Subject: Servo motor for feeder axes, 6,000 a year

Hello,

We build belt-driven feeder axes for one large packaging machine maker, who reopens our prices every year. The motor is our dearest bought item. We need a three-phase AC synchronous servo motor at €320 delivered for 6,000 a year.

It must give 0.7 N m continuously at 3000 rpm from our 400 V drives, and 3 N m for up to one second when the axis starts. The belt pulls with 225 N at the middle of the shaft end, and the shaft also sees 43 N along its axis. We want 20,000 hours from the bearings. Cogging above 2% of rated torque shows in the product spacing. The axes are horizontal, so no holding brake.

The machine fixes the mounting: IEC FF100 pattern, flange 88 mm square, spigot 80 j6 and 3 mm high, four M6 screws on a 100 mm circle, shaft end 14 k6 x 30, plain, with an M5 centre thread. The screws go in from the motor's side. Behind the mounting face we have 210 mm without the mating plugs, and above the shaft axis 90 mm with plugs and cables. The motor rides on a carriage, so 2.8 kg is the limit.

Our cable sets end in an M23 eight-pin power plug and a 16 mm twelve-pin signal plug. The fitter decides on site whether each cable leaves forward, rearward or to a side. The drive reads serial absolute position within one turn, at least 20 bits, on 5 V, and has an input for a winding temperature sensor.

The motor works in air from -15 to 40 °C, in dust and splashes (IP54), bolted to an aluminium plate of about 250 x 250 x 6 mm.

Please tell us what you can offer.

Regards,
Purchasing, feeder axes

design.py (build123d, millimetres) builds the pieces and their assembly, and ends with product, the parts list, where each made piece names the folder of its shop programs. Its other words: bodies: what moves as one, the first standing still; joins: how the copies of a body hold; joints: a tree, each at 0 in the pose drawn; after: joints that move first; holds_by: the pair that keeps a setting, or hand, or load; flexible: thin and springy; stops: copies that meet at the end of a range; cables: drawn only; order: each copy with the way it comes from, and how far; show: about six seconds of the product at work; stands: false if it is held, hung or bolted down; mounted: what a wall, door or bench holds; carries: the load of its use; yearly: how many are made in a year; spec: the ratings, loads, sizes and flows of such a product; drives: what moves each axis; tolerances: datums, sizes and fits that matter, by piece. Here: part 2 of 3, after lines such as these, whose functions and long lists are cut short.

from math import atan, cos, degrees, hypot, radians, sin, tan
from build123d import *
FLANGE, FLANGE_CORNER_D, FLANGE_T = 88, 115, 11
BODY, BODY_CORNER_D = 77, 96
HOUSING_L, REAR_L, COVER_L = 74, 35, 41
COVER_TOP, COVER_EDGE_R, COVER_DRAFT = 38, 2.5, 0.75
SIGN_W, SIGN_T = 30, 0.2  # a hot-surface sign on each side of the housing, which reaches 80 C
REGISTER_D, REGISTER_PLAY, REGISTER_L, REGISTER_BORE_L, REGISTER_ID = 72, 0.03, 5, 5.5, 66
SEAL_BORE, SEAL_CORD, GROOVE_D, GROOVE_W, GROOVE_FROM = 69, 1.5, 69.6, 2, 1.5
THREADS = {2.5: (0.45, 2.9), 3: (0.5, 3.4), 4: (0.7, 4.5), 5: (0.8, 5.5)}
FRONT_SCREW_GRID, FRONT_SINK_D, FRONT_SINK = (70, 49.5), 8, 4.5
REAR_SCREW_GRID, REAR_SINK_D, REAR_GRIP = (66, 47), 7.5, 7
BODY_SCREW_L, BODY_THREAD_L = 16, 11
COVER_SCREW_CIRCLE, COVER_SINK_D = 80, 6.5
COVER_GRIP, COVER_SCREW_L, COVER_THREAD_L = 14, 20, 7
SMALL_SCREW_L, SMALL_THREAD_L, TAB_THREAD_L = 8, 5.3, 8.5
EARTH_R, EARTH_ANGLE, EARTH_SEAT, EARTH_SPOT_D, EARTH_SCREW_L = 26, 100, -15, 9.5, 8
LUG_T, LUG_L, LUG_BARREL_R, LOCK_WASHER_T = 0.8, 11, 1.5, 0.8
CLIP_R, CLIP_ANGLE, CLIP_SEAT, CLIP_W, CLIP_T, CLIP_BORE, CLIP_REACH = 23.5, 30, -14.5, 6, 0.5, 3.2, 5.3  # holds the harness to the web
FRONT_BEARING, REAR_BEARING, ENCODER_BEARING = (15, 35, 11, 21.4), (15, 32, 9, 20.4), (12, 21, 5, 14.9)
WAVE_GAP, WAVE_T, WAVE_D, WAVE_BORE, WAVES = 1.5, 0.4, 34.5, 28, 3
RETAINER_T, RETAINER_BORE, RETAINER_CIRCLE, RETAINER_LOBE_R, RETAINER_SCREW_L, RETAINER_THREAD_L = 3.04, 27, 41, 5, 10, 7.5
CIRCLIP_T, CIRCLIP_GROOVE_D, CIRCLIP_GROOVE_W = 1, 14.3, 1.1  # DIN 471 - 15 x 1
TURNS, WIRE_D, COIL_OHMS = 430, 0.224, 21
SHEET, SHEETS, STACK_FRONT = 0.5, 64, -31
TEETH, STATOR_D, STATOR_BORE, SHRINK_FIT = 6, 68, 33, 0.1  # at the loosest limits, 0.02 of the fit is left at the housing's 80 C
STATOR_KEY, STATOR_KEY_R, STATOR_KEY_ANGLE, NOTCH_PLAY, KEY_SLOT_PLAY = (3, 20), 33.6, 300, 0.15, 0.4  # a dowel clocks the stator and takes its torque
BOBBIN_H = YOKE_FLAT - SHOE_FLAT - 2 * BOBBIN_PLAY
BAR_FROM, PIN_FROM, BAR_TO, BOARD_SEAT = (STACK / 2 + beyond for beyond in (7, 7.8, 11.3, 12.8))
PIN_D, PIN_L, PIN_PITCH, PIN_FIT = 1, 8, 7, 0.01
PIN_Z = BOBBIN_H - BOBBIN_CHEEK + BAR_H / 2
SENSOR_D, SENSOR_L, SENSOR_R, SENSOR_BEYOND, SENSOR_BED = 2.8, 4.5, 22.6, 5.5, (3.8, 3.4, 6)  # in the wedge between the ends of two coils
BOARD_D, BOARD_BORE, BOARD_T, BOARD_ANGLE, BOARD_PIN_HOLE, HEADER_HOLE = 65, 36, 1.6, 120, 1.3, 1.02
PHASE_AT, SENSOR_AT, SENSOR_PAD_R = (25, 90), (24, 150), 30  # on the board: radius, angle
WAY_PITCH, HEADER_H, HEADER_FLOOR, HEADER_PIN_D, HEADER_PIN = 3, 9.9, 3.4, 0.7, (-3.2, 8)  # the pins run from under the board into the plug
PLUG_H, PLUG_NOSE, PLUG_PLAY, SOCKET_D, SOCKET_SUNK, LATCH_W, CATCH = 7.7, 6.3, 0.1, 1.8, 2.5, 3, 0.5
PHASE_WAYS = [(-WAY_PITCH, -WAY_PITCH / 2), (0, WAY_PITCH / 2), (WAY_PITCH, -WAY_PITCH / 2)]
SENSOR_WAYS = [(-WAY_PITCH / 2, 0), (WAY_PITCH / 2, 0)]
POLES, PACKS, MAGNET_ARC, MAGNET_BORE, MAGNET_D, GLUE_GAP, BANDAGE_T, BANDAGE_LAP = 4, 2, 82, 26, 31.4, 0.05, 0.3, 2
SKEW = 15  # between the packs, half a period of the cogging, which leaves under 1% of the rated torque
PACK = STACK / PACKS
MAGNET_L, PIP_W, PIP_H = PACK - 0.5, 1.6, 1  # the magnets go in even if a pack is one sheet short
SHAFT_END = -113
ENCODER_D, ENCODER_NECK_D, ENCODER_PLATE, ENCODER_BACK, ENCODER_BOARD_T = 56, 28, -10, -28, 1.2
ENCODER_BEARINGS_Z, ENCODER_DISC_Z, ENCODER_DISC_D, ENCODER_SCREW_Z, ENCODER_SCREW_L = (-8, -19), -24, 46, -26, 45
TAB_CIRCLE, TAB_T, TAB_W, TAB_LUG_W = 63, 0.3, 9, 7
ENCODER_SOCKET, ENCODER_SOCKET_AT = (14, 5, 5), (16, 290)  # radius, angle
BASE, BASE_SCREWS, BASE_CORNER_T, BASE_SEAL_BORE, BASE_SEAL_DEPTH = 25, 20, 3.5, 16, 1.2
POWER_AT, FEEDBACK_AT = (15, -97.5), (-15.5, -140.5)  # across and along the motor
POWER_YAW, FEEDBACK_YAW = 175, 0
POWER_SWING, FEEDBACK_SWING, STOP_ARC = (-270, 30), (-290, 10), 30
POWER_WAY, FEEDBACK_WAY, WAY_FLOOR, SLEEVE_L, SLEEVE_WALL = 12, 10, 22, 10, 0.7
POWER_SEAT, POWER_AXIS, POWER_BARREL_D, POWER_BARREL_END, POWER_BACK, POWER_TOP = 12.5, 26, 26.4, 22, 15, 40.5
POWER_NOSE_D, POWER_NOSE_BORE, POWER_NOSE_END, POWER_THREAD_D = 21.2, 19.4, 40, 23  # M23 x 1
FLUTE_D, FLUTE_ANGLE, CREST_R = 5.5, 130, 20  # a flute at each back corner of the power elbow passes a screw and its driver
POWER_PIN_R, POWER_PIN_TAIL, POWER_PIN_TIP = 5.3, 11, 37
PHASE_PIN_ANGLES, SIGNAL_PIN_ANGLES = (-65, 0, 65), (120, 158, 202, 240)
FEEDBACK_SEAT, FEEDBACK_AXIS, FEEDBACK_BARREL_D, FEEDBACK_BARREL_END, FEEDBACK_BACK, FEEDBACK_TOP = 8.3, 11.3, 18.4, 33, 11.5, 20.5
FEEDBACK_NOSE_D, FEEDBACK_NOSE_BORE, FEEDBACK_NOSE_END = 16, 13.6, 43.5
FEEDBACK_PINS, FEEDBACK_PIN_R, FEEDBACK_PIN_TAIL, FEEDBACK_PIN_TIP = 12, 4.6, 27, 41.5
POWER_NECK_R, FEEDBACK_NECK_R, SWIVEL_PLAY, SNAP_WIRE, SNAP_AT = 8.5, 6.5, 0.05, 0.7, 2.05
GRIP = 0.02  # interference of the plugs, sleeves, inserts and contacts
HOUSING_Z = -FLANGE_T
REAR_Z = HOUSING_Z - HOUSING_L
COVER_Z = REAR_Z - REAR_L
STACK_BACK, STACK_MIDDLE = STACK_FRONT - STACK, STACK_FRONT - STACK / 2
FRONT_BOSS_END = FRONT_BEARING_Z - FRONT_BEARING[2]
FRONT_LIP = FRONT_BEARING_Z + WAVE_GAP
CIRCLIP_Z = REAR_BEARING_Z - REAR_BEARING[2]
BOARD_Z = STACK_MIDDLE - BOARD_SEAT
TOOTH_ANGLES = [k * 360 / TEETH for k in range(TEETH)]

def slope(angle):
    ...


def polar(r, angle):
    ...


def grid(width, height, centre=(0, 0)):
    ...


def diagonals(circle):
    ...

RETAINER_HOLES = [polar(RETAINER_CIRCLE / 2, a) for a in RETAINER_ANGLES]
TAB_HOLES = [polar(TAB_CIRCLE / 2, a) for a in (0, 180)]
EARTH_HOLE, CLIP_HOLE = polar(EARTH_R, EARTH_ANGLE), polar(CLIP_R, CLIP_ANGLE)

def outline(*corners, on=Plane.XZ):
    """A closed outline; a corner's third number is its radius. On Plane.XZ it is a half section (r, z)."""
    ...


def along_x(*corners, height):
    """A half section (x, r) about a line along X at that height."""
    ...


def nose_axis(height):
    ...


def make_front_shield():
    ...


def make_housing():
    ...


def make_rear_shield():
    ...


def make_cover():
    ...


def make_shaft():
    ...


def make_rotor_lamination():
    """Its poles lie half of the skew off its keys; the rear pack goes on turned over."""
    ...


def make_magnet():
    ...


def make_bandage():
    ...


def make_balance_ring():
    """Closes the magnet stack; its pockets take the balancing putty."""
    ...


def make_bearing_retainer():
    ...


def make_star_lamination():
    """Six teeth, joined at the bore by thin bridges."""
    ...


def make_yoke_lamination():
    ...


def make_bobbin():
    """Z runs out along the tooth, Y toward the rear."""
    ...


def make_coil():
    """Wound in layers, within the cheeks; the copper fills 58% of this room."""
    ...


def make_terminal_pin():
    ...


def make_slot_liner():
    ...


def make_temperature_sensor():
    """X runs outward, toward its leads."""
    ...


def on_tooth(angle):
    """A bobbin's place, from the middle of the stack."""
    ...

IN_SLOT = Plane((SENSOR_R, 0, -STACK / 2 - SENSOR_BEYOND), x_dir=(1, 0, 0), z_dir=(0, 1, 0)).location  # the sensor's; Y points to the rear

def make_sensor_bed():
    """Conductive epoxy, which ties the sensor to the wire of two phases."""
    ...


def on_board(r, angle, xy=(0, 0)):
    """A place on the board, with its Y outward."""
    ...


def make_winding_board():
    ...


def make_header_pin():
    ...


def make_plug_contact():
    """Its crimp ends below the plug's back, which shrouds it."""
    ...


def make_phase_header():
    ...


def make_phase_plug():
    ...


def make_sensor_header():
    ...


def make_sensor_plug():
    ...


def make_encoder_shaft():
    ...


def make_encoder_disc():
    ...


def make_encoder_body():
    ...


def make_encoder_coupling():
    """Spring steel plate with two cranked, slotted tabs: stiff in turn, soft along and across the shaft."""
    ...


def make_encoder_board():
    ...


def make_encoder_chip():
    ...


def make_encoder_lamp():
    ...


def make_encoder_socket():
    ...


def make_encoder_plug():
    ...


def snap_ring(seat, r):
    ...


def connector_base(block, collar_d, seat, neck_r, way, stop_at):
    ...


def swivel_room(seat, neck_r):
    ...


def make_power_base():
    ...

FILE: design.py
def make_power_elbow():
    seat, axis, r, end, back, side = POWER_SEAT, POWER_AXIS, POWER_BARREL_D / 2, POWER_BARREL_END, POWER_BACK, BASE / 2
    socket = (POWER_NOSE_D - GRIP) / 2
    with BuildPart() as plan:  # seen from above: straight sides and a rounded back
        extrude(outline((end, -r - 1), (end, r + 1), (-4, r + 1), (-back - 1, 7.5), (-back - 1, -7.5), (-4, -r - 1), on=Plane.XY), POWER_TOP + 1, dir=(0, 0, 1))
        with BuildSketch():
            Circle(back)
            Rectangle(end, 2 * back, align=(Align.MIN, Align.CENTER))
        extrude(amount=POWER_TOP + 1, mode=Mode.INTERSECT)
    with BuildPart() as hood:
        revolve(along_x((-back, 0), (-back, r), (end - 0.8, r), (end, r - 0.8), (end, 0), height=axis), nose_axis(axis))
        with BuildPart():  # the domed crest, which rises toward the back
            extrude(outline((-10, axis + 7), (10, axis + 7), (5.2, POWER_TOP), (-5.2, POWER_TOP), on=Plane.YZ.offset(-back)), back + end - 0.8, dir=(1, 0, 0))
            with Locations(Location((-back, 0, POWER_TOP - CREST_R), (0, 91.5, 0))):
                Cylinder(CREST_R, 3 * (back + end), mode=Mode.INTERSECT)
        for angle, start in ((26, 0), (40, -3), (53, -6)):  # grip flutes
            with Locations(*[((start + end - 2.5) / 2, way * (r + 0.25) * cos(radians(angle)), axis + (r + 0.25) * sin(radians(angle))) for way in (1, -1)]):
                Cylinder(0.6, end - 2.5 - start, rotation=(0, 90, 0), mode=Mode.SUBTRACT)
        with Locations((11.7, side + 0.6, axis - 2), (11.7, -side - 0.6, axis - 2)):  # spanner flats
            Box(5.4, 2, 12, mode=Mode.SUBTRACT)
        # the hood ends at a slanting seam
        extrude(outline((-back - 1, 0), (15, 0), (15, seat), (-4, axis + 6.7), (-7, axis + 6.7), (-back - 1, axis + 11.5)), r + 1, both=True, mode=Mode.SUBTRACT)
        add(plan.part, mode=Mode.INTERSECT)
    with BuildPart() as elbow:
        revolve(along_x((-back, 0), (-back, side), (0, side), (0, 0), height=axis), nose_axis(axis))  # the round back
        revolve(along_x((-1, 0), (-1, side - 0.1), (15.5, side - 0.1), (15.5, 0), height=axis), nose_axis(axis))
        with Locations((0, 0, seat)):  # the column
            Cylinder(side - 0.2, axis - seat, align=(Align.CENTER, Align.CENTER, Align.MIN))
        with Locations((-back + 1.2, 0, seat)):  # latch tab
            Box(2.2, 5, 4.6)
        with Locations((0.3, 0, 0)):
            add(plan.part, mode=Mode.INTERSECT)
        add(hood.part)
        with Locations(*[polar(hypot(BASE_SCREWS, BASE_SCREWS) / 2, way * FLUTE_ANGLE) for way in (1, -1)]):
            Hole(FLUTE_D / 2)
        add(swivel_room(seat, POWER_NECK_R), mode=Mode.SUBTRACT)
        revolve(along_x((-8, 0), (-8, 9, 5), (12, 9), (12, socket), (end, socket), (end, 0), height=axis), nose_axis(axis), mode=Mode.SUBTRACT)
        Cylinder((POWER_WAY + 1) / 2, axis, align=(Align.CENTER, Align.CENTER, Align.MIN), mode=Mode.SUBTRACT)
    return elbow.part


def make_power_nose():
    r, crest, start, end, axis = POWER_NOSE_D / 2, POWER_THREAD_D / 2, POWER_BARREL_END, POWER_NOSE_END, POWER_AXIS
    ridges = [corner for x in range(start + 5, start + 13) for corner in ((x, r + 0.2), (x + 0.4, crest), (x + 0.6, crest))]
    with BuildPart() as nose:
        revolve(along_x((12, POWER_NOSE_BORE / 2), (12, r), (start, r), (start, crest + 0.3), (start + 1.2, crest + 0.3), (start + 1.2, r),
                        (start + 2.6, r), (start + 2.6, crest), (start + 3.6, crest), (start + 4, r + 0.2), *ridges, (start + 13, r), (end - 0.4, r),
                        (end, r - 0.4), (end, POWER_NOSE_BORE / 2), height=axis), nose_axis(axis))
        with BuildSketch(Plane.YZ.offset(start + 4).shift_origin((start + 4, 0, axis))):  # lanes of the quick lock
            with PolarLocations(crest + 1, 3, start_angle=40):
                Rectangle(4, 3.6)
            with PolarLocations(crest + 1, 2):
                Rectangle(4, 1)
            Circle(r + 0.1, mode=Mode.SUBTRACT)
        extrude(amount=10, mode=Mode.SUBTRACT)
    return nose.part


def pin_place(axis, r, angle, x):
    y, z = polar(r, angle)
    return x, y, axis + z


def make_power_insert():
    r, end, axis = (POWER_NOSE_BORE + GRIP) / 2, POWER_NOSE_END - 0.2, POWER_AXIS
    with BuildPart() as insert:
        revolve(along_x((14, 0), (14, r), (end, r), (end, r - 1.2), (end - 13, r - 1.2), (end - 13, 0), height=axis), nose_axis(axis))
        with Locations((end, 1.2 - r, axis)):  # keyway
            Box(24, 1.4, 3, mode=Mode.SUBTRACT)
        with BuildSketch(Plane.YZ.shift_origin((0, 0, axis))):
            with Locations((0, 0), *[polar(POWER_PIN_R, a) for a in PHASE_PIN_ANGLES]):
                Circle(1.4)
            with Locations(*[polar(POWER_PIN_R, a) for a in SIGNAL_PIN_ANGLES]):
                Circle(0.9)
        extrude(amount=end, mode=Mode.SUBTRACT)
    return insert.part


def contact(pin_d, barrel_d, barrel_l, length):
    barrel = (barrel_d + GRIP) / 2
    with BuildPart() as pin:
        revolve(along_x((0, 0), (0, barrel), (barrel_l, barrel), (barrel_l, pin_d / 2), (length, pin_d / 2, 0.45 * pin_d), (length, 0), height=0), Axis.X)
    return pin.part


def make_power_pin():
    return contact(2, 2.8, 16, POWER_PIN_TIP - POWER_PIN_TAIL)


def make_signal_pin():
    return contact(1, 1.8, 16, POWER_PIN_TIP - POWER_PIN_TAIL)


def make_feedback_pin():
    return contact(0.8, 1.4, 8, FEEDBACK_PIN_TIP - FEEDBACK_PIN_TAIL)


def make_feedback_base():
    with BuildPart() as base:
        add(connector_base(5.3, 2 * FEEDBACK_BACK, FEEDBACK_SEAT, FEEDBACK_NECK_R, FEEDBACK_WAY, FEEDBACK_YAW + sum(FEEDBACK_SWING) / 2))
        with Locations((0, BASE / 2 - 0.5, 1)):  # catch of the swivel ring
            Box(6, 3, FEEDBACK_SEAT - 1.1, align=(Align.CENTER, Align.CENTER, Align.MIN))
    return base.part


def make_feedback_elbow():
    seat, axis, r, end, back, top = FEEDBACK_SEAT, FEEDBACK_AXIS, FEEDBACK_BARREL_D / 2, FEEDBACK_BARREL_END, FEEDBACK_BACK, FEEDBACK_TOP
    seam = [(24, 2.4), (-3, axis + 4.4), (-8.5, axis + 4.4)]
    with BuildPart() as gap:  # the line along which the hood meets the column
        extrude(outline(*seam, *[(x, z - 0.35) for x, z in seam[::-1]]), back, both=True)
        revolve(along_x((-back, 0), (-back, r - 0.7), (end, r - 0.7), (end, 0), height=axis), nose_axis(axis), mode=Mode.SUBTRACT)
    with BuildPart() as hood:
        revolve(along_x((-back, 0), (-back, r), (end - 0.5, r), (end, r - 0.5), (end, 0), height=axis), nose_axis(axis))
        extrude(outline((-7.5, axis + 4), (7.5, axis + 4), (3.4, top + 0.1), (-3.4, top + 0.1), on=Plane.YZ.offset(-back)), back + end - 0.5, dir=(1, 0, 0))
        for angle, start in ((-18, 17), (5, 10), (28, 2)):  # grip flutes
            with Locations(*[((start + end - 2) / 2, way * (r + 0.25) * cos(radians(angle)), axis + (r + 0.25) * sin(radians(angle))) for way in (1, -1)]):
                Cylinder(0.45, end - 2 - start, rotation=(0, 90, 0), mode=Mode.SUBTRACT)
        # the hood ends at a slanting seam
        extrude(outline((-back - 1, 0), (24, 0), *seam, (-back - 1, axis + 8.5)), r + 1, both=True, mode=Mode.SUBTRACT)
        with BuildSketch():
            Circle(back)
            Rectangle(end, 2 * back, align=(Align.MIN, Align.CENTER))
        extrude(amount=top + 1, mode=Mode.INTERSECT)
        with Locations((-7, 0, top + 0.1), (end - 4, 0, top + 0.1)):  # the dimples on the crest
            Hole(1, 0.4)
    with BuildPart() as elbow:
        with Locations((0, 0, seat)):  # the column, with a shoulder on each side
            Cylinder(back - 0.5, top - seat, align=(Align.CENTER, Align.CENTER, Align.MIN))
        with BuildSketch(Plane.YZ):
            Polygon((-back, seat), (back, seat), (back, axis - 1.2), (r - 0.4, axis + 0.6), (0.4 - r, axis + 0.6), (-back, axis - 1.2), align=None)
            with Locations((0, axis)):
                Circle(r - 0.3)
        extrude(amount=back, both=True, mode=Mode.INTERSECT)
        revolve(along_x((0, 0), (0, r - 0.3), (25, r - 0.3), (25, 0), height=axis), nose_axis(axis))
        add(hood.part)
        add(gap.part, mode=Mode.SUBTRACT)
        revolve(outline((0, 0), (19.5, 0), (14.5, seat), (0, seat)), Axis.Z, mode=Mode.SUBTRACT)  # it clears the base as it swings
        add(swivel_room(seat, FEEDBACK_NECK_R), mode=Mode.SUBTRACT)
        revolve(along_x((19.5, 0), (19.5, 6.5), (29, 6.5), (29, 7.5), (end, 7.5), (end, 0), height=axis), nose_axis(axis), mode=Mode.SUBTRACT)
        revolve(along_x((-4, 0), (-4, 4.2, 3), (20, 4.2), (20, 0), height=axis + 2.6), nose_axis(axis + 2.6), mode=Mode.SUBTRACT)
        Cylinder(FEEDBACK_WAY / 2, axis + 3, align=(Align.CENTER, Align.CENTER, Align.MIN), mode=Mode.SUBTRACT)
    return elbow.part


def make_feedback_nose():
    r, start, end, axis = FEEDBACK_NOSE_D / 2, FEEDBACK_BARREL_END, FEEDBACK_NOSE_END, FEEDBACK_AXIS
    with BuildPart() as cam:  # one locking groove: a funnel that ends in a hook
        extrude(outline((end + 1, -4.5), (end + 1, 2.5), (start + 5, 0.5), (start + 3, -1), (start + 3, 1.5), (start + 1, 1.5), (start + 1, -3), (start + 2.5, -4.5),
                        on=Plane.XY.offset(r / 2)), r, dir=(0, 0, 1))
        Cylinder(r - 0.45, 3 * end, rotation=(0, 90, 0), mode=Mode.SUBTRACT)
    with BuildPart() as nose:
        revolve(along_x((29, FEEDBACK_NOSE_BORE / 2), (29, 7.5 + GRIP / 2), (start, 7.5 + GRIP / 2), (start, r), (end - 0.3, r), (end, r - 0.3),
                        (end, FEEDBACK_NOSE_BORE / 2), height=axis), nose_axis(axis))
        with Locations(*[Location((0, 0, axis), (a, 0, 0)) for a in (55, 175, 295)]):
            add(cam.part, mode=Mode.SUBTRACT)
    return nose.part


def make_feedback_insert():
    r, end, axis = (FEEDBACK_NOSE_BORE + GRIP) / 2, FEEDBACK_NOSE_END - 1.5, FEEDBACK_AXIS
    with BuildPart() as insert:
        revolve(along_x((29, 0), (29, r), (end, r), (end, r - 0.8), (end - 7, r - 0.8), (end - 7, 3), (end, 3), (end, 2), (end - 4, 2), (end - 4, 0), height=axis), nose_axis(axis))
        with BuildSketch(Plane.YZ.shift_origin((0, 0, axis))):
            with PolarLocations(FEEDBACK_PIN_R, FEEDBACK_PINS):
                Circle(0.7)
        extrude(amount=end - 7, mode=Mode.SUBTRACT)
    return insert.part


# ---------------------------------------------------------------- standard parts

def cap_screw(size, length):
    head, key = {3: (5.5, 2.5), 4: (7, 3), 5: (8.5, 4)}[size]
    edge = size / 10
    with BuildPart() as screw:
        revolve(outline((0, size), (head / 2 - edge, size), (head / 2, size - edge), (head / 2, 0), (size / 2, 0),
                        (size / 2, edge - length), (size / 2 - edge, -length), (0, -length)), Axis.Z)
        with BuildSketch(Plane.XY.offset(size)):
            RegularPolygon(key / 2, 6, major_radius=False)
        extrude(amount=-0.55 * size, mode=Mode.SUBTRACT)
    return screw.part


def make_body_screw():
    return cap_screw(4, BODY_SCREW_L)


def make_earth_screw():
    return cap_screw(4, EARTH_SCREW_L)


def make_cover_screw():
    return cap_screw(3, COVER_SCREW_L)


def make_retainer_screw():
    return cap_screw(3, RETAINER_SCREW_L)


def make_encoder_screw():
    return cap_screw(5, ENCODER_SCREW_L)


def make_pan_screw():
    with BuildPart() as screw:
        revolve(outline((0, 2.1), (2.5, 2.1, 1.3), (2.5, 0), (1.25, 0), (1.25, 0.3 - SMALL_SCREW_L), (0.95, -SMALL_SCREW_L), (0, -SMALL_SCREW_L)), Axis.Z)
        with Locations((0, 0, 2.1)):
            Box(2.8, 0.6, 2.4, mode=Mode.SUBTRACT)
            Box(0.6, 2.8, 2.4, mode=Mode.SUBTRACT)
    return screw.part


def inner_ring(bore, outside, width, shoulder):
    with BuildPart() as ring:
        Cylinder(shoulder / 2, width, align=(Align.CENTER, Align.CENTER, Align.MIN))
        Hole(bore / 2)
        with Locations((0, 0, width / 2)):  # raceway
            Torus((bore + outside) / 4, (outside - bore) / 7 + 0.02, mode=Mode.SUBTRACT)
    return ring.part


def outer_ring(bore, outside, width, shoulder):
    """With its balls and seals, which lie a little below the faces."""
    r, gap, land = outside / 2, shoulder / 2 + 0.25, outside / 2 - (shoulder - bore) / 2.4
    with BuildPart() as ring:
        revolve(outline((gap, 0.3), (land, 0.3), (land, 0), (r - 0.3, 0), (r, 0.3), (r, width - 0.3), (r - 0.3, width), (land, width),
                        (land, width - 0.3), (gap, width - 0.3)), Axis.Z)
        with Locations((0, 0, width / 2)):  # the track of the balls
            Torus((bore + outside) / 4, (outside - bore) / 7)
    return ring.part


def o_ring(bore, cord):
    with BuildPart() as ring:
        Torus((bore + cord) / 2, cord / 2)
    return ring.part


def make_stator_key():
    with BuildPart() as dowel:
        Cylinder(STATOR_KEY[0] / 2, STATOR_KEY[1], align=(Align.CENTER, Align.CENTER, Align.MIN))
        chamfer(dowel.edges().filter_by(GeomType.CIRCLE), 0.3)
    return dowel.part


def way_sleeve(way):
    """Lines a cable way and its inner edge; drawn a tenth into the wall that it presses."""
    with BuildPart() as sleeve:
        Cylinder(way / 2 + 0.1, SLEEVE_L, align=(Align.CENTER, Align.CENTER, Align.MAX))
        Hole(way / 2 - SLEEVE_WALL)
    return sleeve.part


def make_wave_washer():
    """Free height 3; drawn a tenth into the shield and into the ring that it presses."""
    rise, steps = (WAVE_GAP - WAVE_T) / 2 + 0.1, 12 * WAVES
    wave = lambda d: Edge.make_spline([Vector(*polar(d / 2, 360 * k / steps), rise * cos(radians(360 * WAVES * k / steps)) - WAVE_T / 2) for k in range(steps)],
                                      periodic=True, parameters=list(range(steps + 1)))
    with BuildPart() as washer:
        extrude(Face.make_surface_from_curves(wave(WAVE_BORE), wave(WAVE_D)), WAVE_T, dir=(0, 0, 1))
    return washer.part


def make_circlip():
    rim = CIRCLIP_GROOVE_D / 2 + 1.6
    with BuildPart() as clip:
        with BuildSketch():
            with Locations((0, -0.6)):
                Circle(rim)
            with Locations((2.1, rim), (-2.1, rim)):
                Circle(1.8)
                Circle(0.85, mode=Mode.SUBTRACT)
            Circle(CIRCLIP_GROOVE_D / 2, mode=Mode.SUBTRACT)
            Rectangle(1, 2 * rim, align=(Align.CENTER, Align.MIN), mode=Mode.SUBTRACT)
        extrude(amount=CIRCLIP_T)
    return clip.part


def make_earth_lug():
    with BuildPart() as lug:
        with BuildSketch():
            Circle(4)
            Rectangle(LUG_L - 1, 2, align=(Align.MIN, Align.CENTER))
            Circle(2.15, mode=Mode.SUBTRACT)
        extrude(amount=LUG_T)
        with BuildSketch(Plane.YZ.offset(LUG_L)):  # crimp barrel
            with Locations((0, LUG_BARREL_R + 0.1)):
                Circle(LUG_BARREL_R)
        extrude(amount=-4.5)
    return lug.part


def make_harness_clip():
    """X runs from the screw to the loop."""
    r = CLIP_BORE / 2 + CLIP_T
    with BuildPart() as clip:
        with BuildSketch():
            Circle(CLIP_W / 2 - 0.2)
            Rectangle(CLIP_REACH, CLIP_W - 0.4, align=(Align.MIN, Align.CENTER))
        extrude(amount=2 * CLIP_T)
        Hole(THREADS[2.5][1] / 2)
        with Locations((CLIP_REACH, 0, r + 0.05)):
            Cylinder(r, CLIP_W, rotation=(90, 0, 0))
            Cylinder(CLIP_BORE / 2, CLIP_W, rotation=(90, 0, 0), mode=Mode.SUBTRACT)
    return clip.part


def make_warning_sign():
    """A triangle, point up; its print isn't drawn."""
    w, h = SIGN_W / 2, SIGN_W * slope(60) / 4
    with BuildPart() as sign:
        extrude(outline((-w, -h, 2), (w, -h, 2), (0, h, 2), on=Plane.XY), SIGN_T, dir=(0, 0, 1))
    return sign.part


def make_lock_washer():
    with BuildPart() as washer:
        with BuildSketch():
            Circle(4)
            with PolarLocations(4, 10):
                Rectangle(1.6, 0.7, mode=Mode.SUBTRACT)
            Circle(2.15, mode=Mode.SUBTRACT)
        extrude(amount=LOCK_WASHER_T)
    return washer.part


# ---------------------------------------------------------------- places

MOTOR = Plane((0, 0, FLANGE / 2), x_dir=(0, 1, 0), z_dir=(1, 0, 0)).location
REARWARD = Rot(0, 180, 0)


def at(z, xy=(0, 0), angle=0):
    return MOTOR * Pos(*xy, z) * Rot(0, 0, angle)


def on_top(place, height):
    return Pos(place[1], place[0], FLANGE / 2 + height)


TOOTH_PLACES = [at(STACK_MIDDLE) * on_tooth(a) for a in TOOTH_ANGLES]
SENSOR_ANGLE = BOARD_ANGLE + 180 - SENSOR_AT[1]
SENSOR_PLACE = at(STACK_MIDDLE, angle=SENSOR_ANGLE) * IN_SLOT
BOARD_PLACE = at(BOARD_Z, angle=BOARD_ANGLE) * REARWARD
PHASE_HEADER_PLACE, SENSOR_HEADER_PLACE = (BOARD_PLACE * on_board(*place) * Pos(0, 0, BOARD_T) for place in (PHASE_AT, SENSOR_AT))
PHASE_PLUG_PLACE, SENSOR_PLUG_PLACE = (place * Pos(0, 0, HEADER_H) for place in (PHASE_HEADER_PLACE, SENSOR_HEADER_PLACE))
PACK_PLACES = [at(STACK_MIDDLE), at(STACK_MIDDLE) * REARWARD]
CLIP_PLACE = at(REAR_Z + CLIP_SEAT, CLIP_HOLE, CLIP_ANGLE)
LUG_PLACE = at(REAR_Z + EARTH_SEAT + LOCK_WASHER_T, EARTH_HOLE, EARTH_ANGLE - 95)
ENCODER = at(SHAFT_END)
ENCODER_TOP = ENCODER_BACK - ENCODER_BOARD_T
SOCKET_PLACE = at(SHAFT_END + ENCODER_TOP, polar(*ENCODER_SOCKET_AT), ENCODER_SOCKET_AT[1])
POWER_BASE, FEEDBACK_BASE = on_top(POWER_AT, BODY / 2), on_top(FEEDBACK_AT, COVER_TOP)
POWER, FEEDBACK = POWER_BASE * Rot(0, 0, POWER_YAW), FEEDBACK_BASE * Rot(0, 0, FEEDBACK_YAW)
SEAL_OFFSET = GROOVE_FROM + GROOVE_W / 2
SIGN_PLACES = [Plane((HOUSING_Z - HOUSING_L / 2, side * BODY / 2, FLANGE / 2), x_dir=(-side, 0, 0), z_dir=(0, side, 0)).location for side in (1, -1)]

if __name__ == "__main__":
    yoke, star, core = make_yoke_lamination(), make_star_lamination(), make_rotor_lamination()
    bobbin, coil, pin, liner = make_bobbin(), make_coil(), make_terminal_pin(), make_slot_liner()
    header_pin, plug_contact = make_header_pin(), make_plug_contact()
    magnet, ring, chip, sign = make_magnet(), make_balance_ring(), make_encoder_chip(), make_warning_sign()
    body_screw, cover_screw, retainer_screw, pan_screw = make_body_screw(), make_cover_screw(), make_retainer_screw(), make_pan_screw()
    body_seal, base_seal = o_ring(SEAL_BORE, SEAL_CORD), o_ring(BASE_SEAL_BORE, SEAL_CORD)
    power_pin, signal_pin, feedback_pin = make_power_pin(), make_signal_pin(), make_feedback_pin()
    small_inner, small_outer = inner_ring(*ENCODER_BEARING), outer_ring(*ENCODER_BEARING)
    layers = [at(STACK_FRONT - (k + 1) * SHEET) for k in range(SHEETS)]
    assembly = Compound(children=[
        at(HOUSING_Z) * make_housing(),  # Housing-1
        at(0) * make_front_shield(),  # Front shield-1
        at(REAR_Z) * make_rear_shield(),  # Rear shield-1
        at(COVER_Z) * make_cover(),  # Cover-1
        *[place * sign for place in SIGN_PLACES],  # Warning sign
        *[place * yoke for place in layers],  # Yoke lamination
        at(STACK_MIDDLE - STATOR_KEY[1] / 2, polar(STATOR_KEY_R, STATOR_KEY_ANGLE)) * make_stator_key(),  # Stator key-1
        *[place * star for place in layers],  # Star lamination
        *[place * bobbin for place in TOOTH_PLACES],  # Bobbin
        *[place * coil for place in TOOTH_PLACES],  # Stator coil
        *[place * Pos(side * PIN_PITCH / 2, PIN_FROM, PIN_Z) * Rot(-90, 0, 0) * pin for place in TOOTH_PLACES for side in (1, -1)],  # Terminal pin
        *[place * Rot(0, 0, turn) * liner for turn in (0, 180) for place in TOOTH_PLACES],  # Slot liner
        SENSOR_PLACE * make_temperature_sensor(),  # Temperature sensor-1
        SENSOR_PLACE * make_sensor_bed(),  # Sensor bed-1
        BOARD_PLACE * make_winding_board(),  # Winding board-1
        PHASE_HEADER_PLACE * make_phase_header(),  # Phase header-1
        *[PHASE_HEADER_PLACE * Pos(xy) * header_pin for xy in PHASE_WAYS],  # Header pin
        PHASE_PLUG_PLACE * make_phase_plug(),  # Phase plug-1
        *[PHASE_PLUG_PLACE * Pos(xy) * plug_contact for xy in PHASE_WAYS],  # Plug contact
        SENSOR_HEADER_PLACE * make_sensor_header(),  # Sensor header-1
        *[SENSOR_HEADER_PLACE * Pos(xy) * header_pin for xy in SENSOR_WAYS],  # Sensor header pin
        SENSOR_PLUG_PLACE * make_sensor_plug(),  # Sensor plug-1
        *[SENSOR_PLUG_PLACE * Pos(xy) * plug_contact for xy in SENSOR_WAYS],  # Sensor plug contact
        at(0) * make_shaft(),  # Shaft-1
        *[pack * Pos(0, 0, k * SHEET) * core for pack in PACK_PLACES for k in range(SHEETS // PACKS)],  # Rotor lamination
        *[pack * Location((0, 0, (PACK - MAGNET_L) / 2), k * 360 / POLES + (SKEW - MAGNET_ARC) / 2) * magnet for pack in PACK_PLACES for k in range(POLES)],  # Rotor magnet
        at(STACK_FRONT) * ring,  # Balance ring-1
        at(STACK_BACK) * REARWARD * ring,  # Balance ring-2
        at(STACK_MIDDLE) * make_bandage(),  # Bandage-1
        at(FRONT_BOSS_END) * inner_ring(*FRONT_BEARING),  # Front bearing inner ring-1
        at(FRONT_BOSS_END) * outer_ring(*FRONT_BEARING),  # Front bearing outer ring-1
        at(CIRCLIP_Z) * inner_ring(*REAR_BEARING),  # Rear bearing inner ring-1
        at(CIRCLIP_Z) * outer_ring(*REAR_BEARING),  # Rear bearing outer ring-1
        at(FRONT_LIP - WAVE_GAP / 2) * make_wave_washer(),  # Wave washer-1
        at(CIRCLIP_Z - CIRCLIP_T) * make_circlip(),  # Circlip-1
        at(CIRCLIP_Z - RETAINER_T) * make_bearing_retainer(),  # Bearing retainer-1
        *[at(CIRCLIP_Z - RETAINER_T, xy) * REARWARD * retainer_screw for xy in RETAINER_HOLES],  # Retainer screw, thread lock
        *[at(z) * body_seal for z in (HOUSING_Z - SEAL_OFFSET, REAR_Z + SEAL_OFFSET, COVER_Z - SEAL_OFFSET)],  # Body seal

        *[at(-FRONT_SINK, xy) * body_screw for xy in grid(*FRONT_SCREW_GRID)],  # Body screw, thread lock
        *[at(REAR_Z - REAR_GRIP, xy) * REARWARD * body_screw for xy in grid(*REAR_SCREW_GRID)],  # Body screw, thread lock
        *[at(COVER_Z - COVER_GRIP, xy) * REARWARD * cover_screw for xy in diagonals(COVER_SCREW_CIRCLE)],  # Cover screw
        at(REAR_Z + EARTH_SEAT, EARTH_HOLE) * make_lock_washer(),  # Lock washer-1
        LUG_PLACE * make_earth_lug(),  # Earth lug-1
        LUG_PLACE * Pos(0, 0, LUG_T) * make_earth_screw(),  # Earth screw-1
        CLIP_PLACE * make_harness_clip(),  # Harness clip-1
        ENCODER * make_encoder_body(),  # Encoder body-1
        ENCODER * make_encoder_shaft(),  # Encoder shaft-1
        ENCODER * make_encoder_coupling(),  # Encoder coupling-1
        *[ENCODER * Pos(0, 0, z) * small_inner for z in ENCODER_BEARINGS_Z],  # Encoder inner ring
        *[ENCODER * Pos(0, 0, z) * small_outer for z in ENCODER_BEARINGS_Z],  # Encoder outer ring
        ENCODER * Pos(0, 0, ENCODER_DISC_Z) * make_encoder_disc(),  # Encoder disc-1
        ENCODER * Pos(19, 0, ENCODER_BEARINGS_Z[1] + 1.5) * make_encoder_lamp(),  # Encoder lamp-1
        ENCODER * Pos(0, 0, ENCODER_BACK) * make_encoder_board(),  # Encoder board-1
        ENCODER * Pos(19, 0, ENCODER_BACK) * REARWARD * chip,  # Encoder chip-1
        *[ENCODER * Rot(0, 0, a) * Pos(19, 0, ENCODER_TOP) * chip for a in (0, 55, 170, 225)],  # Encoder chip
        SOCKET_PLACE * make_encoder_socket(),  # Encoder socket-1
        SOCKET_PLACE * Pos(0, 0, -1) * make_encoder_plug(),  # Encoder plug-1
        ENCODER * Pos(0, 0, ENCODER_SCREW_Z) * REARWARD * make_encoder_screw(),  # Encoder screw, thread lock-1
        *[at(COVER_Z - REGISTER_L - TAB_T, xy) * REARWARD * pan_screw for xy in TAB_HOLES],  # Pan screw, thread lock
        *[base * Pos(x, y, BASE_CORNER_T) * pan_screw for base in (POWER_BASE, FEEDBACK_BASE) for x, y in grid(BASE_SCREWS, BASE_SCREWS)],  # Pan screw, thread lock
        CLIP_PLACE * Pos(0, 0, 2 * CLIP_T) * pan_screw,  # Pan screw, thread lock-11
        *[base * Pos(0, 0, BASE_SEAL_DEPTH / 2) * base_seal for base in (POWER_BASE, FEEDBACK_BASE)],  # Connector seal
        POWER_BASE * way_sleeve(POWER_WAY),  # Power sleeve-1
        FEEDBACK_BASE * way_sleeve(FEEDBACK_WAY),  # Feedback sleeve-1
        POWER_BASE * make_power_base(),  # Power base-1
        POWER_BASE * snap_ring(POWER_SEAT, POWER_NECK_R),  # Power snap ring-1
        POWER * make_power_elbow(),  # Power elbow-1
        POWER * make_power_nose(),  # Power nose-1
        POWER * make_power_insert(),  # Power insert-1
        POWER * Pos(POWER_PIN_TAIL + 0.8, 0, POWER_AXIS) * power_pin,  # Power pin-1
        *[POWER * Pos(pin_place(POWER_AXIS, POWER_PIN_R, a, POWER_PIN_TAIL)) * power_pin for a in PHASE_PIN_ANGLES],  # Power pin
        *[POWER * Pos(pin_place(POWER_AXIS, POWER_PIN_R, a, POWER_PIN_TAIL)) * signal_pin for a in SIGNAL_PIN_ANGLES],  # Signal pin
        FEEDBACK_BASE * make_feedback_base(),  # Feedback base-1
        FEEDBACK_BASE * snap_ring(FEEDBACK_SEAT, FEEDBACK_NECK_R),  # Feedback snap ring-1
        FEEDBACK * make_feedback_elbow(),  # Feedback elbow-1
        FEEDBACK * make_feedback_nose(),  # Feedback nose-1
        FEEDBACK * make_feedback_insert(),  # Feedback insert-1
        *[FEEDBACK * Pos(pin_place(FEEDBACK_AXIS, FEEDBACK_PIN_R, k * 360 / FEEDBACK_PINS, FEEDBACK_PIN_TAIL)) * feedback_pin for k in range(FEEDBACK_PINS)],  # Feedback pin
    ])


# ---------------------------------------------------------------- product

def copies(name, count, first=1):
    return [f"{name}-{k}" for k in range(first, first + count)]


def point(place, *xyz):
    return list((place * Pos(*xyz)).position)


def heading(place, *xyz):
    return list(((place * Pos(*xyz)).position - place.position).normalized())


def via(body, place, xyz, way):
    return [body, point(place, *xyz), heading(place, *way)]


def put(names, way=None, travel=60, **more):
    return {"put": [names] if isinstance(names, str) else names, **({"from": list(way), "travel": travel} if way else {}), **more}


FRONT, BACK, UP = (1, 0, 0), (-1, 0, 0), (0, 0, 1)
YOKE, STAR, CORE = (copies(f"{name} lamination", SHEETS) for name in ("Yoke", "Star", "Rotor"))
MAGNETS, LINERS = copies("Rotor magnet", PACKS * POLES), copies("Slot liner", 2 * TEETH)
CORE_PACKS = [(CORE[k * SHEETS // PACKS:(k + 1) * SHEETS // PACKS], MAGNETS[k * POLES:(k + 1) * POLES]) for k in range(PACKS)]
SENSED_COILS = copies("Stator coil", 2, 1 + SENSOR_ANGLE * TEETH // 360)
PHASE_PLUG_PARTS, SENSOR_PLUG_PARTS = ["Phase plug-1", *copies("Plug contact", 3)], ["Sensor plug-1", *copies("Sensor plug contact", 2)]
PHASE_HEADER_PARTS, SENSOR_HEADER_PARTS = ["Phase header-1", *copies("Header pin", 3)], ["Sensor header-1", *copies("Sensor header pin", 2)]
ENCODER_TURNING = ["Encoder shaft-1", "Encoder disc-1", *copies("Encoder inner ring", 2)]
ENCODER_STILL = ["Encoder body-1", "Encoder coupling-1", "Encoder lamp-1", "Encoder board-1", "Encoder socket-1", *copies("Encoder outer ring", 2), *copies("Encoder chip", 5)]
POWER_ELBOW = ["Power elbow-1", "Power nose-1", "Power insert-1", *copies("Power pin", 4), *copies("Signal pin", 4)]
FEEDBACK_ELBOW = ["Feedback elbow-1", "Feedback nose-1", "Feedback insert-1", *copies("Feedback pin", FEEDBACK_PINS)]
ENCODER_UNIT = "optical absolute encoder 56 mm, single-turn 25 bit, serial, 5 V 0.6 W, taper shaft and stator coupling"
HEADER_UNIT, PLUG_UNIT = (f"keyed {half}, 3 of 6 ways loaded, 600 V 5 A" for half in ("board header Micro-Fit 43045-0612", "latching crimp plug Micro-Fit 43025-0600"))
SENSOR_HEADER_UNIT, SENSOR_PLUG_UNIT = (f"keyed {half}, 2 ways, 600 V 5 A" for half in ("board header Micro-Fit 43650-0215", "latching crimp plug Micro-Fit 43645-0200"))
FRONT_BEARING_UNIT, REAR_BEARING_UNIT = (f"ball bearing {size}-2RSL C3, sealed, low-friction lips, high-temperature grease" for size in (6202, 6002))
POWER_UNIT = "M23 rotatable angled power receptacle, 8 pins, 630 V 30 A, friction swivel"
FEEDBACK_UNIT = "16 mm rotatable angled signal receptacle, 12 pins, 63 V 5 A, friction swivel"


def lead(d, colour, *points):
    """Its points are given from the motor outward; it runs from its contact, where the supply enters."""
    return {"d": d, "finish": f"{colour} plastic", "through": [[body, place, [-v for v in way]] for body, place, way in points[::-1]]}


def power_lead(d, colour, start, lane, pin):
    """From its start in the motor, up its lane (x, y from the swivel's axis) and round the elbow into its pin."""
    return lead(d, colour, *start, via("frame", POWER_BASE, (*lane, -6), UP), via("frame", POWER_BASE, (*lane, 8), UP),
                via("power elbow", POWER, pin, FRONT))


def round_boss(r, angle, z):
    """A point of the harness on its way back round the rear bearing's boss; z is in the rear shield."""
    return via("frame", MOTOR, (*polar(r, angle), REAR_Z + z), (*polar(1, angle + 90), 0))


def harness_lead(d, colour, start, k, pin):
    """Half a turn lies free between plug and clip, so the rear shield lifts 50 to reach the plugs. k is its place in the bundle."""
    out, up = polar(0.95, 72 * k)
    reach, height = CLIP_REACH + out, CLIP_T + CLIP_BORE / 2 + up
    loop = [round_boss(CLIP_R + reach, a, CLIP_SEAT + height) for a in (260, 300, 340)]
    clip = [via("frame", CLIP_PLACE, (reach, side * CLIP_W / 2, height), (0, 1, 0)) for side in (-1, 1)]
    return power_lead(d, colour, [*start, *loop, *clip], (up - 0.5, 2 + 1.2 * out), pin)


def from_plug(place, xy):
    return [via("frame", place, (*xy, height), UP) for height in (PLUG_H - SOCKET_SUNK, PLUG_H)]


def phase_lead(k, colour):
    x, y = PHASE_WAYS[k]
    turn = via("frame", PHASE_PLUG_PLACE, (x + 5, y + 0.5, PLUG_H + 5.6 - 0.7 * k), (1, 0.1, 0))
    return harness_lead(1.1, colour, [*from_plug(PHASE_PLUG_PLACE, (x, y)), turn], (3, 1, 2)[k],
                        pin_place(POWER_AXIS, POWER_PIN_R, PHASE_PIN_ANGLES[k], POWER_PIN_TAIL))


def earth_lead():
    start = via("frame", LUG_PLACE, (LUG_L, 0, LUG_BARREL_R), FRONT)
    return power_lead(1.1, "green", [start], (-0.5, -2.5), (POWER_PIN_TAIL + 0.8, 0, POWER_AXIS))


def sensor_lead(k, colour):
    """It passes outside the phase plug and joins the bundle."""
    x, y = SENSOR_WAYS[k]
    turn = via("frame", SENSOR_PLUG_PLACE, (x + 4.5, y + 1.5, PLUG_H + 5 - k), (1, 0.4, 0))
    return harness_lead(0.9, colour, [*from_plug(SENSOR_PLUG_PLACE, (x, y)), turn, *[round_boss(30, a, k - 14) for a in (195, 225)]], (4, 0)[k],
                        pin_place(POWER_AXIS, POWER_PIN_R, SIGNAL_PIN_ANGLES[1 + k], POWER_PIN_TAIL))


def sensor_tail(k, colour):
    """The sensor's own sleeved lead, soldered into the board."""
    x = SENSOR_WAYS[k][0]
    return lead(0.7, colour, via("frame", SENSOR_PLACE, (SENSOR_L, 0, -x / 3), FRONT), via("frame", BOARD_PLACE * on_board(SENSOR_PAD_R, SENSOR_AT[1]), (x, 0, 0), UP))


def coil_tail(place, side):
    x = side * PIN_PITCH / 2
    return {"d": 0.2, "finish": "copper", "through": [via("frame", place, (x, BAR_FROM + 0.5, BOBBIN_H / 2 + 0.6), (0, 1, 0)),
                                                      via("frame", place, (x, BAR_TO + 0.7, PIN_Z - PIN_D / 2), UP)]}


def encoder_lead(k, colour):
    """The six leads go the long way round behind the encoder, so that the cover lifts far enough to reach the plug."""
    x, y = polar(1.3, 60 * k)
    loop = [via("frame", MOTOR, (*polar(r + y, a), COVER_Z - COVER_L + 7 + x), (*polar(1, a + turn), 0)) for r, a, turn in ((24, 340, 80), (24, 30, 95), (17, 85, 100))]
    return lead(0.8, colour, via("frame", SOCKET_PLACE, (0, 2 * k - 5, -ENCODER_SOCKET[2] - 2), (0, 0, -1)),
                *loop, via("frame", FEEDBACK_BASE, (x - 1.5, y, -6), UP), via("frame", FEEDBACK_BASE, (x - 1, y, 6), UP),
                via("feedback elbow", FEEDBACK, (9, y, FEEDBACK_AXIS + 3.2 - x), FRONT), via("feedback elbow", FEEDBACK, (17, y, FEEDBACK_AXIS + 2.2 - x), FRONT),
                via("feedback elbow", FEEDBACK, pin_place(FEEDBACK_AXIS, FEEDBACK_PIN_R, 60 * k - 90, FEEDBACK_PIN_TAIL), FRONT))


product = {
    "name": "AC synchronous servo motor, 88 mm flange, 0.7 N m",
    "yearly": 6000,
    "pieces": {
        "Housing": {"folder": "housing", "material": "aluminium 6063-T6", "finish": "#2b2b2e paint"},
        "Front shield": {"folder": "front_shield", "material": "aluminium A356", "finish": "#2b2b2e paint", "inside": "aluminium"},
        "Rear shield": {"folder": "rear_shield", "material": "aluminium A356", "finish": "#2b2b2e paint"},
        "Cover": {"folder": "cover", "material": "aluminium A356", "finish": "#2b2b2e paint"},
        "Shaft": {"folder": "shaft", "material": "steel C45", "finish": "steel"},
        "Yoke lamination": {"folder": "yoke_lamination", "material": "electrical steel M400-50A", "finish": "steel"},
        "Star lamination": {"folder": "star_lamination", "material": "electrical steel M400-50A", "finish": "steel"},
        "Rotor lamination": {"folder": "rotor_lamination", "material": "electrical steel M400-50A", "finish": "steel"},
        "Bobbin": {"folder": "bobbin", "material": "PBT-GF30 V0", "finish": "#e6dcb8 plastic"},
        "Slot liner": {"folder": "slot_liner", "material": "PET aramid laminate, class F", "finish": "white plastic"},
        "Winding board": {"folder": "winding_board", "material": "FR4", "finish": "green plastic"},
        "Balance ring": {"folder": "balance_ring", "material": "aluminium 6061-T6", "finish": "aluminium"},
        "Bearing retainer": {"folder": "bearing_retainer", "material": "structural steel S355", "finish": "zinc steel"},
        "Stator coil": {"bought": f"enamelled copper winding wire {WIRE_D} mm grade 2, class F, {TURNS} turns", "material": "copper", "finish": "copper", "grams": 17},
        "Terminal pin": {"bought": "knurled solder pin 1 x 8, tinned brass", "material": "brass", "finish": "tin"},
        "Temperature sensor": {"bought": "silicon temperature sensor KTY83-110, in a double sleeve", "material": "glass", "finish": "black plastic"},
        "Sensor bed": {"bought": "thermally conductive epoxy resin, 1.3 W/m K, class F", "material": "epoxy", "finish": "#3a5f9a plastic"},
        "Phase header": {"bought": HEADER_UNIT, "material": "PA6", "finish": "black plastic", "grams": 0.9},
        "Header pin": {"bought": HEADER_UNIT, "material": "brass", "finish": "tin", "grams": 0.05},
        "Phase plug": {"bought": PLUG_UNIT, "material": "PA6", "finish": "black plastic", "grams": 0.7},
        "Plug contact": {"bought": PLUG_UNIT, "material": "phosphor bronze", "finish": "tin", "grams": 0.1},
        "Sensor header": {"bought": SENSOR_HEADER_UNIT, "material": "PA6", "finish": "black plastic", "grams": 0.5},
        "Sensor header pin": {"bought": SENSOR_HEADER_UNIT, "material": "brass", "finish": "tin", "grams": 0.05},
        "Sensor plug": {"bought": SENSOR_PLUG_UNIT, "material": "PA6", "finish": "black plastic", "grams": 0.4},
        "Sensor plug contact": {"bought": SENSOR_PLUG_UNIT, "material": "phosphor bronze", "finish": "tin", "grams": 0.1},
        "Harness clip": {"bought": f"insulated P-clip for a bundle of {CLIP_BORE} mm, {CLIP_W} wide", "material": "aluminium", "finish": "black plastic"},
        "Rotor magnet": {"bought": f"NdFeB arc magnet N45UH, R{MAGNET_D / 2:g} x R{MAGNET_BORE / 2:g} x {MAGNET_L}, {MAGNET_ARC} degrees, nickel plated",
                         "material": "NdFeB", "finish": "nickel", "grams": 6.5},
        "Bandage": {"bought": "glass banding tape 0.1 mm with epoxy, class F, three layers", "material": "glass fibre", "finish": "#d8cfa0 plastic", "grams": 2},
        "Front bearing inner ring": {"bought": FRONT_BEARING_UNIT, "material": "steel", "finish": "steel", "grams": 13},
        "Front bearing outer ring": {"bought": FRONT_BEARING_UNIT, "material": "steel", "finish": "steel", "grams": 32},
        "Rear bearing inner ring": {"bought": REAR_BEARING_UNIT, "material": "steel", "finish": "steel", "grams": 9},
        "Rear bearing outer ring": {"bought": REAR_BEARING_UNIT, "material": "steel", "finish": "steel", "grams": 21},
        "Stator key": {"bought": f"ISO2338 {STATOR_KEY[0]}x{STATOR_KEY[1]}"},
        "Power sleeve": {"bought": f"silicone sleeving {POWER_WAY} x {SLEEVE_WALL}, {SLEEVE_L} long", "material": "silicone", "finish": "#b5482f rubber"},
        "Feedback sleeve": {"bought": f"silicone sleeving {FEEDBACK_WAY} x {SLEEVE_WALL}, {SLEEVE_L} long", "material": "silicone", "finish": "#b5482f rubber"},
        "Wave washer": {"bought": "bearing preload wave washer 34.5 x 28 x 0.4, free height 3", "material": "spring steel", "finish": "blackened steel", "flexible": True},
        "Circlip": {"bought": "circlip DIN 471 15 x 1", "material": "spring steel", "finish": "blackened steel", "flexible": True},
        "Body seal": {"bought": f"ORING {SEAL_BORE}x{SEAL_CORD}", "material": "rubber NBR"},
        "Connector seal": {"bought": f"ORING {BASE_SEAL_BORE}x{SEAL_CORD}", "material": "rubber NBR"},
        "Body screw, thread lock": {"bought": f"ISO4762 M4x{BODY_SCREW_L}", "finish": "zinc steel"},
        "Cover screw": {"bought": f"ISO4762 M3x{COVER_SCREW_L}", "finish": "blackened steel"},
        "Retainer screw, thread lock": {"bought": f"ISO4762 M3x{RETAINER_SCREW_L}"},
        "Encoder screw, thread lock": {"bought": f"ISO4762 M5x{ENCODER_SCREW_L}"},
        "Earth screw": {"bought": f"ISO4762 M4x{EARTH_SCREW_L}", "finish": "zinc steel"},
        "Pan screw, thread lock": {"bought": f"ISO7045 M2.5x{SMALL_SCREW_L}", "finish": "blackened steel"},
        "Lock washer": {"bought": "toothed lock washer DIN 6798 A4.3", "material": "spring steel", "finish": "zinc steel"},
        "Earth lug": {"bought": "crimp ring terminal M4, 0.25 to 1 mm2", "material": "copper", "finish": "tin"},
        "Warning sign": {"bought": f"hot-surface warning sign, triangle {SIGN_W} mm, self-adhesive polyester for 120 C", "material": "PET", "finish": "#f2c200 plastic"},
        "Encoder body": {"bought": ENCODER_UNIT, "material": "aluminium", "finish": "aluminium", "grams": 48},
        "Encoder shaft": {"bought": ENCODER_UNIT, "material": "stainless steel", "finish": "steel", "grams": 29},
        "Encoder coupling": {"bought": ENCODER_UNIT, "material": "spring steel", "finish": "steel", "grams": 3},
        "Encoder inner ring": {"bought": ENCODER_UNIT, "material": "steel", "finish": "steel", "grams": 2},
        "Encoder outer ring": {"bought": ENCODER_UNIT, "material": "steel", "finish": "steel", "grams": 4},
        "Encoder disc": {"bought": ENCODER_UNIT, "material": "glass", "finish": "clear", "grams": 3.6},
        "Encoder lamp": {"bought": ENCODER_UNIT, "material": "PC", "finish": "#a02020 plastic", "grams": 0.2},
        "Encoder board": {"bought": ENCODER_UNIT, "material": "FR4", "finish": "#1f7a3a plastic", "grams": 6},
        "Encoder chip": {"bought": ENCODER_UNIT, "material": "epoxy", "finish": "black plastic", "grams": 0.2},
        "Encoder socket": {"bought": ENCODER_UNIT, "material": "PA6", "finish": "white plastic", "grams": 0.4},
        "Encoder plug": {"bought": "keyed crimp plug, 6 ways, 2 mm", "material": "PA6", "finish": "#e8e4d0 plastic", "grams": 0.5},
        "Power base": {"bought": POWER_UNIT, "material": "zinc", "finish": "#202022 paint", "grams": 30},
        "Power snap ring": {"bought": POWER_UNIT, "material": "spring steel", "finish": "steel", "flexible": True, "grams": 0.15},
        "Power elbow": {"bought": POWER_UNIT, "material": "zinc", "finish": "#202022 paint", "grams": 55},
        "Power nose": {"bought": POWER_UNIT, "material": "zinc", "finish": "nickel", "grams": 13},
        "Power insert": {"bought": POWER_UNIT, "material": "PA6", "finish": "#6e2622 plastic", "grams": 5},
        "Power pin": {"bought": POWER_UNIT, "material": "brass", "finish": "gold", "grams": 1},
        "Signal pin": {"bought": POWER_UNIT, "material": "brass", "finish": "gold", "grams": 0.4},
        "Feedback base": {"bought": FEEDBACK_UNIT, "material": "zinc", "finish": "#202022 paint", "grams": 22},
        "Feedback snap ring": {"bought": FEEDBACK_UNIT, "material": "spring steel", "finish": "steel", "flexible": True, "grams": 0.15},
        "Feedback elbow": {"bought": FEEDBACK_UNIT, "material": "zinc", "finish": "#202022 paint", "grams": 35},
        "Feedback nose": {"bought": FEEDBACK_UNIT, "material": "brass", "finish": "nickel", "grams": 5},
        "Feedback insert": {"bought": FEEDBACK_UNIT, "material": "PA6", "finish": "#2a1c14 plastic", "grams": 1.5},
        "Feedback pin": {"bought": FEEDBACK_UNIT, "material": "brass", "finish": "gold", "grams": 0.1},
    },
    "bodies": {
        "frame": ["Housing-1"],
        "rotor": ["Shaft-1", *CORE, *MAGNETS, *copies("Balance ring", 2), "Bandage-1", "Front bearing inner ring-1", "Rear bearing inner ring-1",
                  "Circlip-1", "Encoder screw, thread lock-1", *ENCODER_TURNING],
        "power elbow": POWER_ELBOW,
        "feedback elbow": FEEDBACK_ELBOW,
    },
    "joins": [
        *[[a, b, "glue"] for stack in (YOKE, STAR, *[sheets for sheets, _ in CORE_PACKS]) for a, b in zip(stack, stack[1:])],  # bonding varnish, baked under pressure
        *[[sheet, "Housing-1", "press"] for sheet in YOKE],  # shrink fit
        ["Stator key-1", YOKE[SHEETS // 2], "glue"],  # bedded in the impregnating resin along the whole notch
        *[[a, b, "glue"] for a, b in zip(STAR, YOKE)],  # the teeth are keyed in their seats, and the impregnating resin bonds them
        ["Power sleeve-1", "Rear shield-1", "press"],
        ["Feedback sleeve-1", "Cover-1", "press"],
        *[[sign, "Housing-1", "glue"] for sign in copies("Warning sign", 2)],  # self-adhesive
        *[[sheet, "Shaft-1", "press"] for sheet in (*CORE, *copies("Balance ring", 2))],  # retaining compound fills the play of a pack at the wide end of its band
        *[[f"Stator coil-{k}", f"Bobbin-{k}", "tie"] for k in range(1, TEETH + 1)],  # wound on it
        *[[f"Bobbin-{k}", STAR[SHEETS // 2], "glue"] for k in range(1, TEETH + 1)],  # the resin fills its play along the whole tooth
        *[[f"Terminal pin-{k + 1}", f"Bobbin-{k // 2 + 1}", "press"] for k in range(2 * TEETH)],
        *[[pin, "Winding board-1", "solder"] for pin in (*copies("Terminal pin", 2 * TEETH), *PHASE_HEADER_PARTS[1:], *SENSOR_HEADER_PARTS[1:])],
        *[[liner, f"Bobbin-{k % TEETH + 1}", "glue"] for k, liner in enumerate(LINERS)],  # impregnating resin
        *[[piece, "Sensor bed-1", "glue"] for piece in ("Temperature sensor-1", *SENSED_COILS)],
        ["Phase plug-1", "Phase header-1", "snap"],
        ["Sensor plug-1", "Sensor header-1", "snap"],
        ["Encoder plug-1", "Encoder socket-1", "press"],
        *[[pin, body, "press"] for body, *pins in (PHASE_HEADER_PARTS, SENSOR_HEADER_PARTS, PHASE_PLUG_PARTS, SENSOR_PLUG_PARTS) for pin in pins],
        *[[magnet, sheet, "glue"] for sheets, magnets in CORE_PACKS for magnet in magnets for sheet in sheets[3::5]],  # each magnet is bonded to every sheet under it
        *[["Bandage-1", under, "glue"] for under in (*MAGNETS, *copies("Balance ring", 2))],
        ["Front bearing inner ring-1", "Shaft-1", "press"],
        ["Rear bearing inner ring-1", "Shaft-1", "press"],
        *[[inner, outer, "press"] for elbow, nose, insert, *pins in (POWER_ELBOW, FEEDBACK_ELBOW)
          for inner, outer in ((nose, elbow), (insert, nose), *[(pin, insert) for pin in pins])],
    ],
    # The swivels' friction and seals lie inside the receptacles and aren't drawn
    "joints": [
        {"name": "shaft", "type": "hinge", "on": "frame", "moves": "rotor", "at": point(MOTOR, 0, 0, 0), "axis": list(FRONT)},
        {"name": "power swivel", "type": "hinge", "on": "frame", "moves": "power elbow", "at": point(POWER_BASE, 0, 0, POWER_SEAT), "axis": list(UP),
         "range": list(POWER_SWING), "after": {"feedback swivel": -90}, "holds_by": ["Power base-1", "Power elbow-1"]},
        {"name": "feedback swivel", "type": "hinge", "on": "frame", "moves": "feedback elbow", "at": point(FEEDBACK_BASE, 0, 0, FEEDBACK_SEAT), "axis": list(UP),
         "range": list(FEEDBACK_SWING), "after": {"power swivel": -90}, "holds_by": ["Feedback base-1", "Feedback elbow-1"]},
    ],
    "stops": [{"joint": f"{name.lower()} swivel", "at": end, "between": [f"{name} elbow-1", f"{name} base-1"]}
              for name, swing in (("Power", POWER_SWING), ("Feedback", FEEDBACK_SWING)) for end in swing],
    "drives": [{"joint": "shaft", "by": ["Stator coil-1", "Rotor magnet-1"], "rated": 0.7, "peak": 3, "speed": 3000 * 6, "brake": False}],
    # Supplies, all from the servo drive in its cabinet, which also holds the stop circuit:
    #   400 V three-phase, 0.48 A rated and 2.2 A peak: power pins U, V, W, three ETFE leads of 0.35 mm2, plug, winding board, six coils in star;
    #     the drive's fuses protect the cable; its I2t limit allows the peak for 1.1 s (22 K a second in hot wire), and the sensor trips it at 155 C
    #   protective earth: the centre pin, a lead of 0.35 mm2, the lug on its own screw in the rear shield
    #   sensor input, 1 mA: two small power pins, two leads, their own plug, the board (6 from the phases), the KTY83; the two pins for a brake stay free
    #   5 V, 0.12 A: feedback pins, six leads (plus, minus, clock pair, data pair), plug, encoder board
    "cables": [
        phase_lead(0, "brown"), phase_lead(1, "black"), phase_lead(2, "grey"), earth_lead(),
        *[run(k, colour) for run in (sensor_lead, sensor_tail) for k, colour in enumerate(("red", "blue"))],
        *[coil_tail(place, side) for place in TOOTH_PLACES for side in (1, -1)],
        *[encoder_lead(k, colour) for k, colour in enumerate(("red", "blue", "purple", "orange", "grey", "white"))],
    ],
    "order": [
        # Each pack is stacked on a mandrel and baked, and is handled whole from then on.
        *[{"group": name, "steps": [put(sheets[0]), *[put(sheet, way, 10) for sheet in sheets[1:]]]}
          for name, sheets, way in (("star pack", STAR, BACK), ("yoke pack", YOKE, BACK), ("front pack", CORE_PACKS[0][0], FRONT), ("rear pack", CORE_PACKS[1][0], BACK))],
        {"group": "star", "steps": [
            put("@star pack"),
            *[step for k, place in enumerate(TOOTH_PLACES, 1) for step in (
                {"group": f"tooth coil {k}", "steps": [put(f"Bobbin-{k}"), put(copies("Terminal pin", 2, 2 * k - 1), BACK, 10), put(f"Stator coil-{k}", in_place="wound")]},
                put(f"@tooth coil {k}", heading(place, 0, 0, 1), 20))]]},
        {"group": "stator", "steps": [
            put("@yoke pack"), put("Stator key-1", heading(MOTOR, *polar(1, STATOR_KEY_ANGLE), 0), 10), put("@star", BACK),
            put(LINERS[:TEETH], BACK), put(LINERS[TEETH:], BACK), put("Temperature sensor-1", BACK, 15), put("Sensor bed-1", in_place="poured"),
            {"group": "board", "steps": [put("Winding board-1"), put(PHASE_HEADER_PARTS, BACK, 15), put(SENSOR_HEADER_PARTS, BACK, 15)]}, put("@board", BACK, 15)]},
        {"group": "front end", "steps": [put("Front shield-1"), put("Body seal-1", BACK, 15), put("Wave washer-1", BACK, 20)]},
        {"group": "rotor", "steps": [
            put("Shaft-1"), put("Balance ring-1", BACK, 95), put("@front pack", BACK, 90), put("@rear pack", BACK, 75), put("Balance ring-2", BACK, 65),
            *[put(magnets[k], heading(pack, *polar(1, k * 360 / POLES + SKEW / 2), 0), 20) for pack, (_, magnets) in zip(PACK_PLACES, CORE_PACKS) for k in range(POLES)],
            put("Bandage-1", in_place="wound"), put(["Front bearing inner ring-1", "Front bearing outer ring-1"], FRONT), put("@front end", FRONT)]},
        {"group": "rear end", "steps": [
            put("Rear shield-1"), put(["Rear bearing inner ring-1", "Rear bearing outer ring-1"], BACK, 35), put("Bearing retainer-1", BACK, 30),
            put(copies("Retainer screw, thread lock", 3), BACK, 35), put("Body seal-2", FRONT, 15), put("Body seal-3", BACK, 15), put("Power sleeve-1", UP, 15),
            # The receptacle comes with its leads cut and crimped; they go down the sleeve, into their plugs and under the clip, and are tested on the bench.
            put("Connector seal-1", UP, 10), put("Power base-1", UP, 30), put(copies("Pan screw, thread lock", 4, 3), UP, 15), put("Power snap ring-1", UP, 10), put(POWER_ELBOW, UP, 30),
            put("Lock washer-1", FRONT, 30), put("Earth lug-1", FRONT, 30), put("Earth screw-1", FRONT, 35),
            put("Harness clip-1", FRONT, 30), put("Pan screw, thread lock-11", FRONT, 35)]},
        {"group": "lid", "steps": [
            put("Cover-1"), put("Feedback sleeve-1", UP, 15), put("Connector seal-2", UP, 10), put("Feedback base-1", UP, 30),
            put(copies("Pan screw, thread lock", 4, 7), UP, 15), put("Feedback snap ring-1", UP, 10), put(FEEDBACK_ELBOW, UP, 30)]},
        # The plugs go in with the rear shield held off the housing; it closes before the rotor is there, and the leads are seen through the stator's bore.
        put("Housing-1"), put("@stator", BACK, 80), put(PHASE_PLUG_PARTS, BACK, 25), put(SENSOR_PLUG_PARTS, BACK, 25),
        put("@rear end", BACK, 50), put(copies("Body screw, thread lock", 4, 5), BACK, 55),
        # A guide mandrel of 15, screwed into the encoder's taper, runs in the rear bearing before the magnets reach the iron, and the press holds the output end.
        # A sleeve backs the bearing's inner ring as the journal goes home.
        put("@rotor", FRONT, 110), put(copies("Body screw, thread lock", 4), FRONT, 30), put("Circlip-1", BACK, 25),
        put([*ENCODER_STILL, *ENCODER_TURNING], BACK, 40), put("Encoder screw, thread lock-1", BACK), put(copies("Pan screw, thread lock", 2), BACK, 35), put("Encoder plug-1", BACK, 15),
        put("@lid", BACK, 45), put(copies("Cover screw", 4), BACK, 55),
        *[put(f"Warning sign-{k}", heading(place, 0, 0, 1), 20) for k, place in enumerate(SIGN_PLACES, 1)],
    ],
    "show": [
        {"move": {"shaft": 720}, "seconds": 1.5},
        {"move": {"shaft": -360}, "seconds": 1.5},
        {"move": {"power swivel": -175, "shaft": 360}, "seconds": 1.2},
        {"move": {"feedback swivel": -180, "shaft": 1080}, "seconds": 1.2},
        {"move": {"feedback swivel": 0, "power swivel": 0, "shaft": 0}, "seconds": 1.2},
    ],
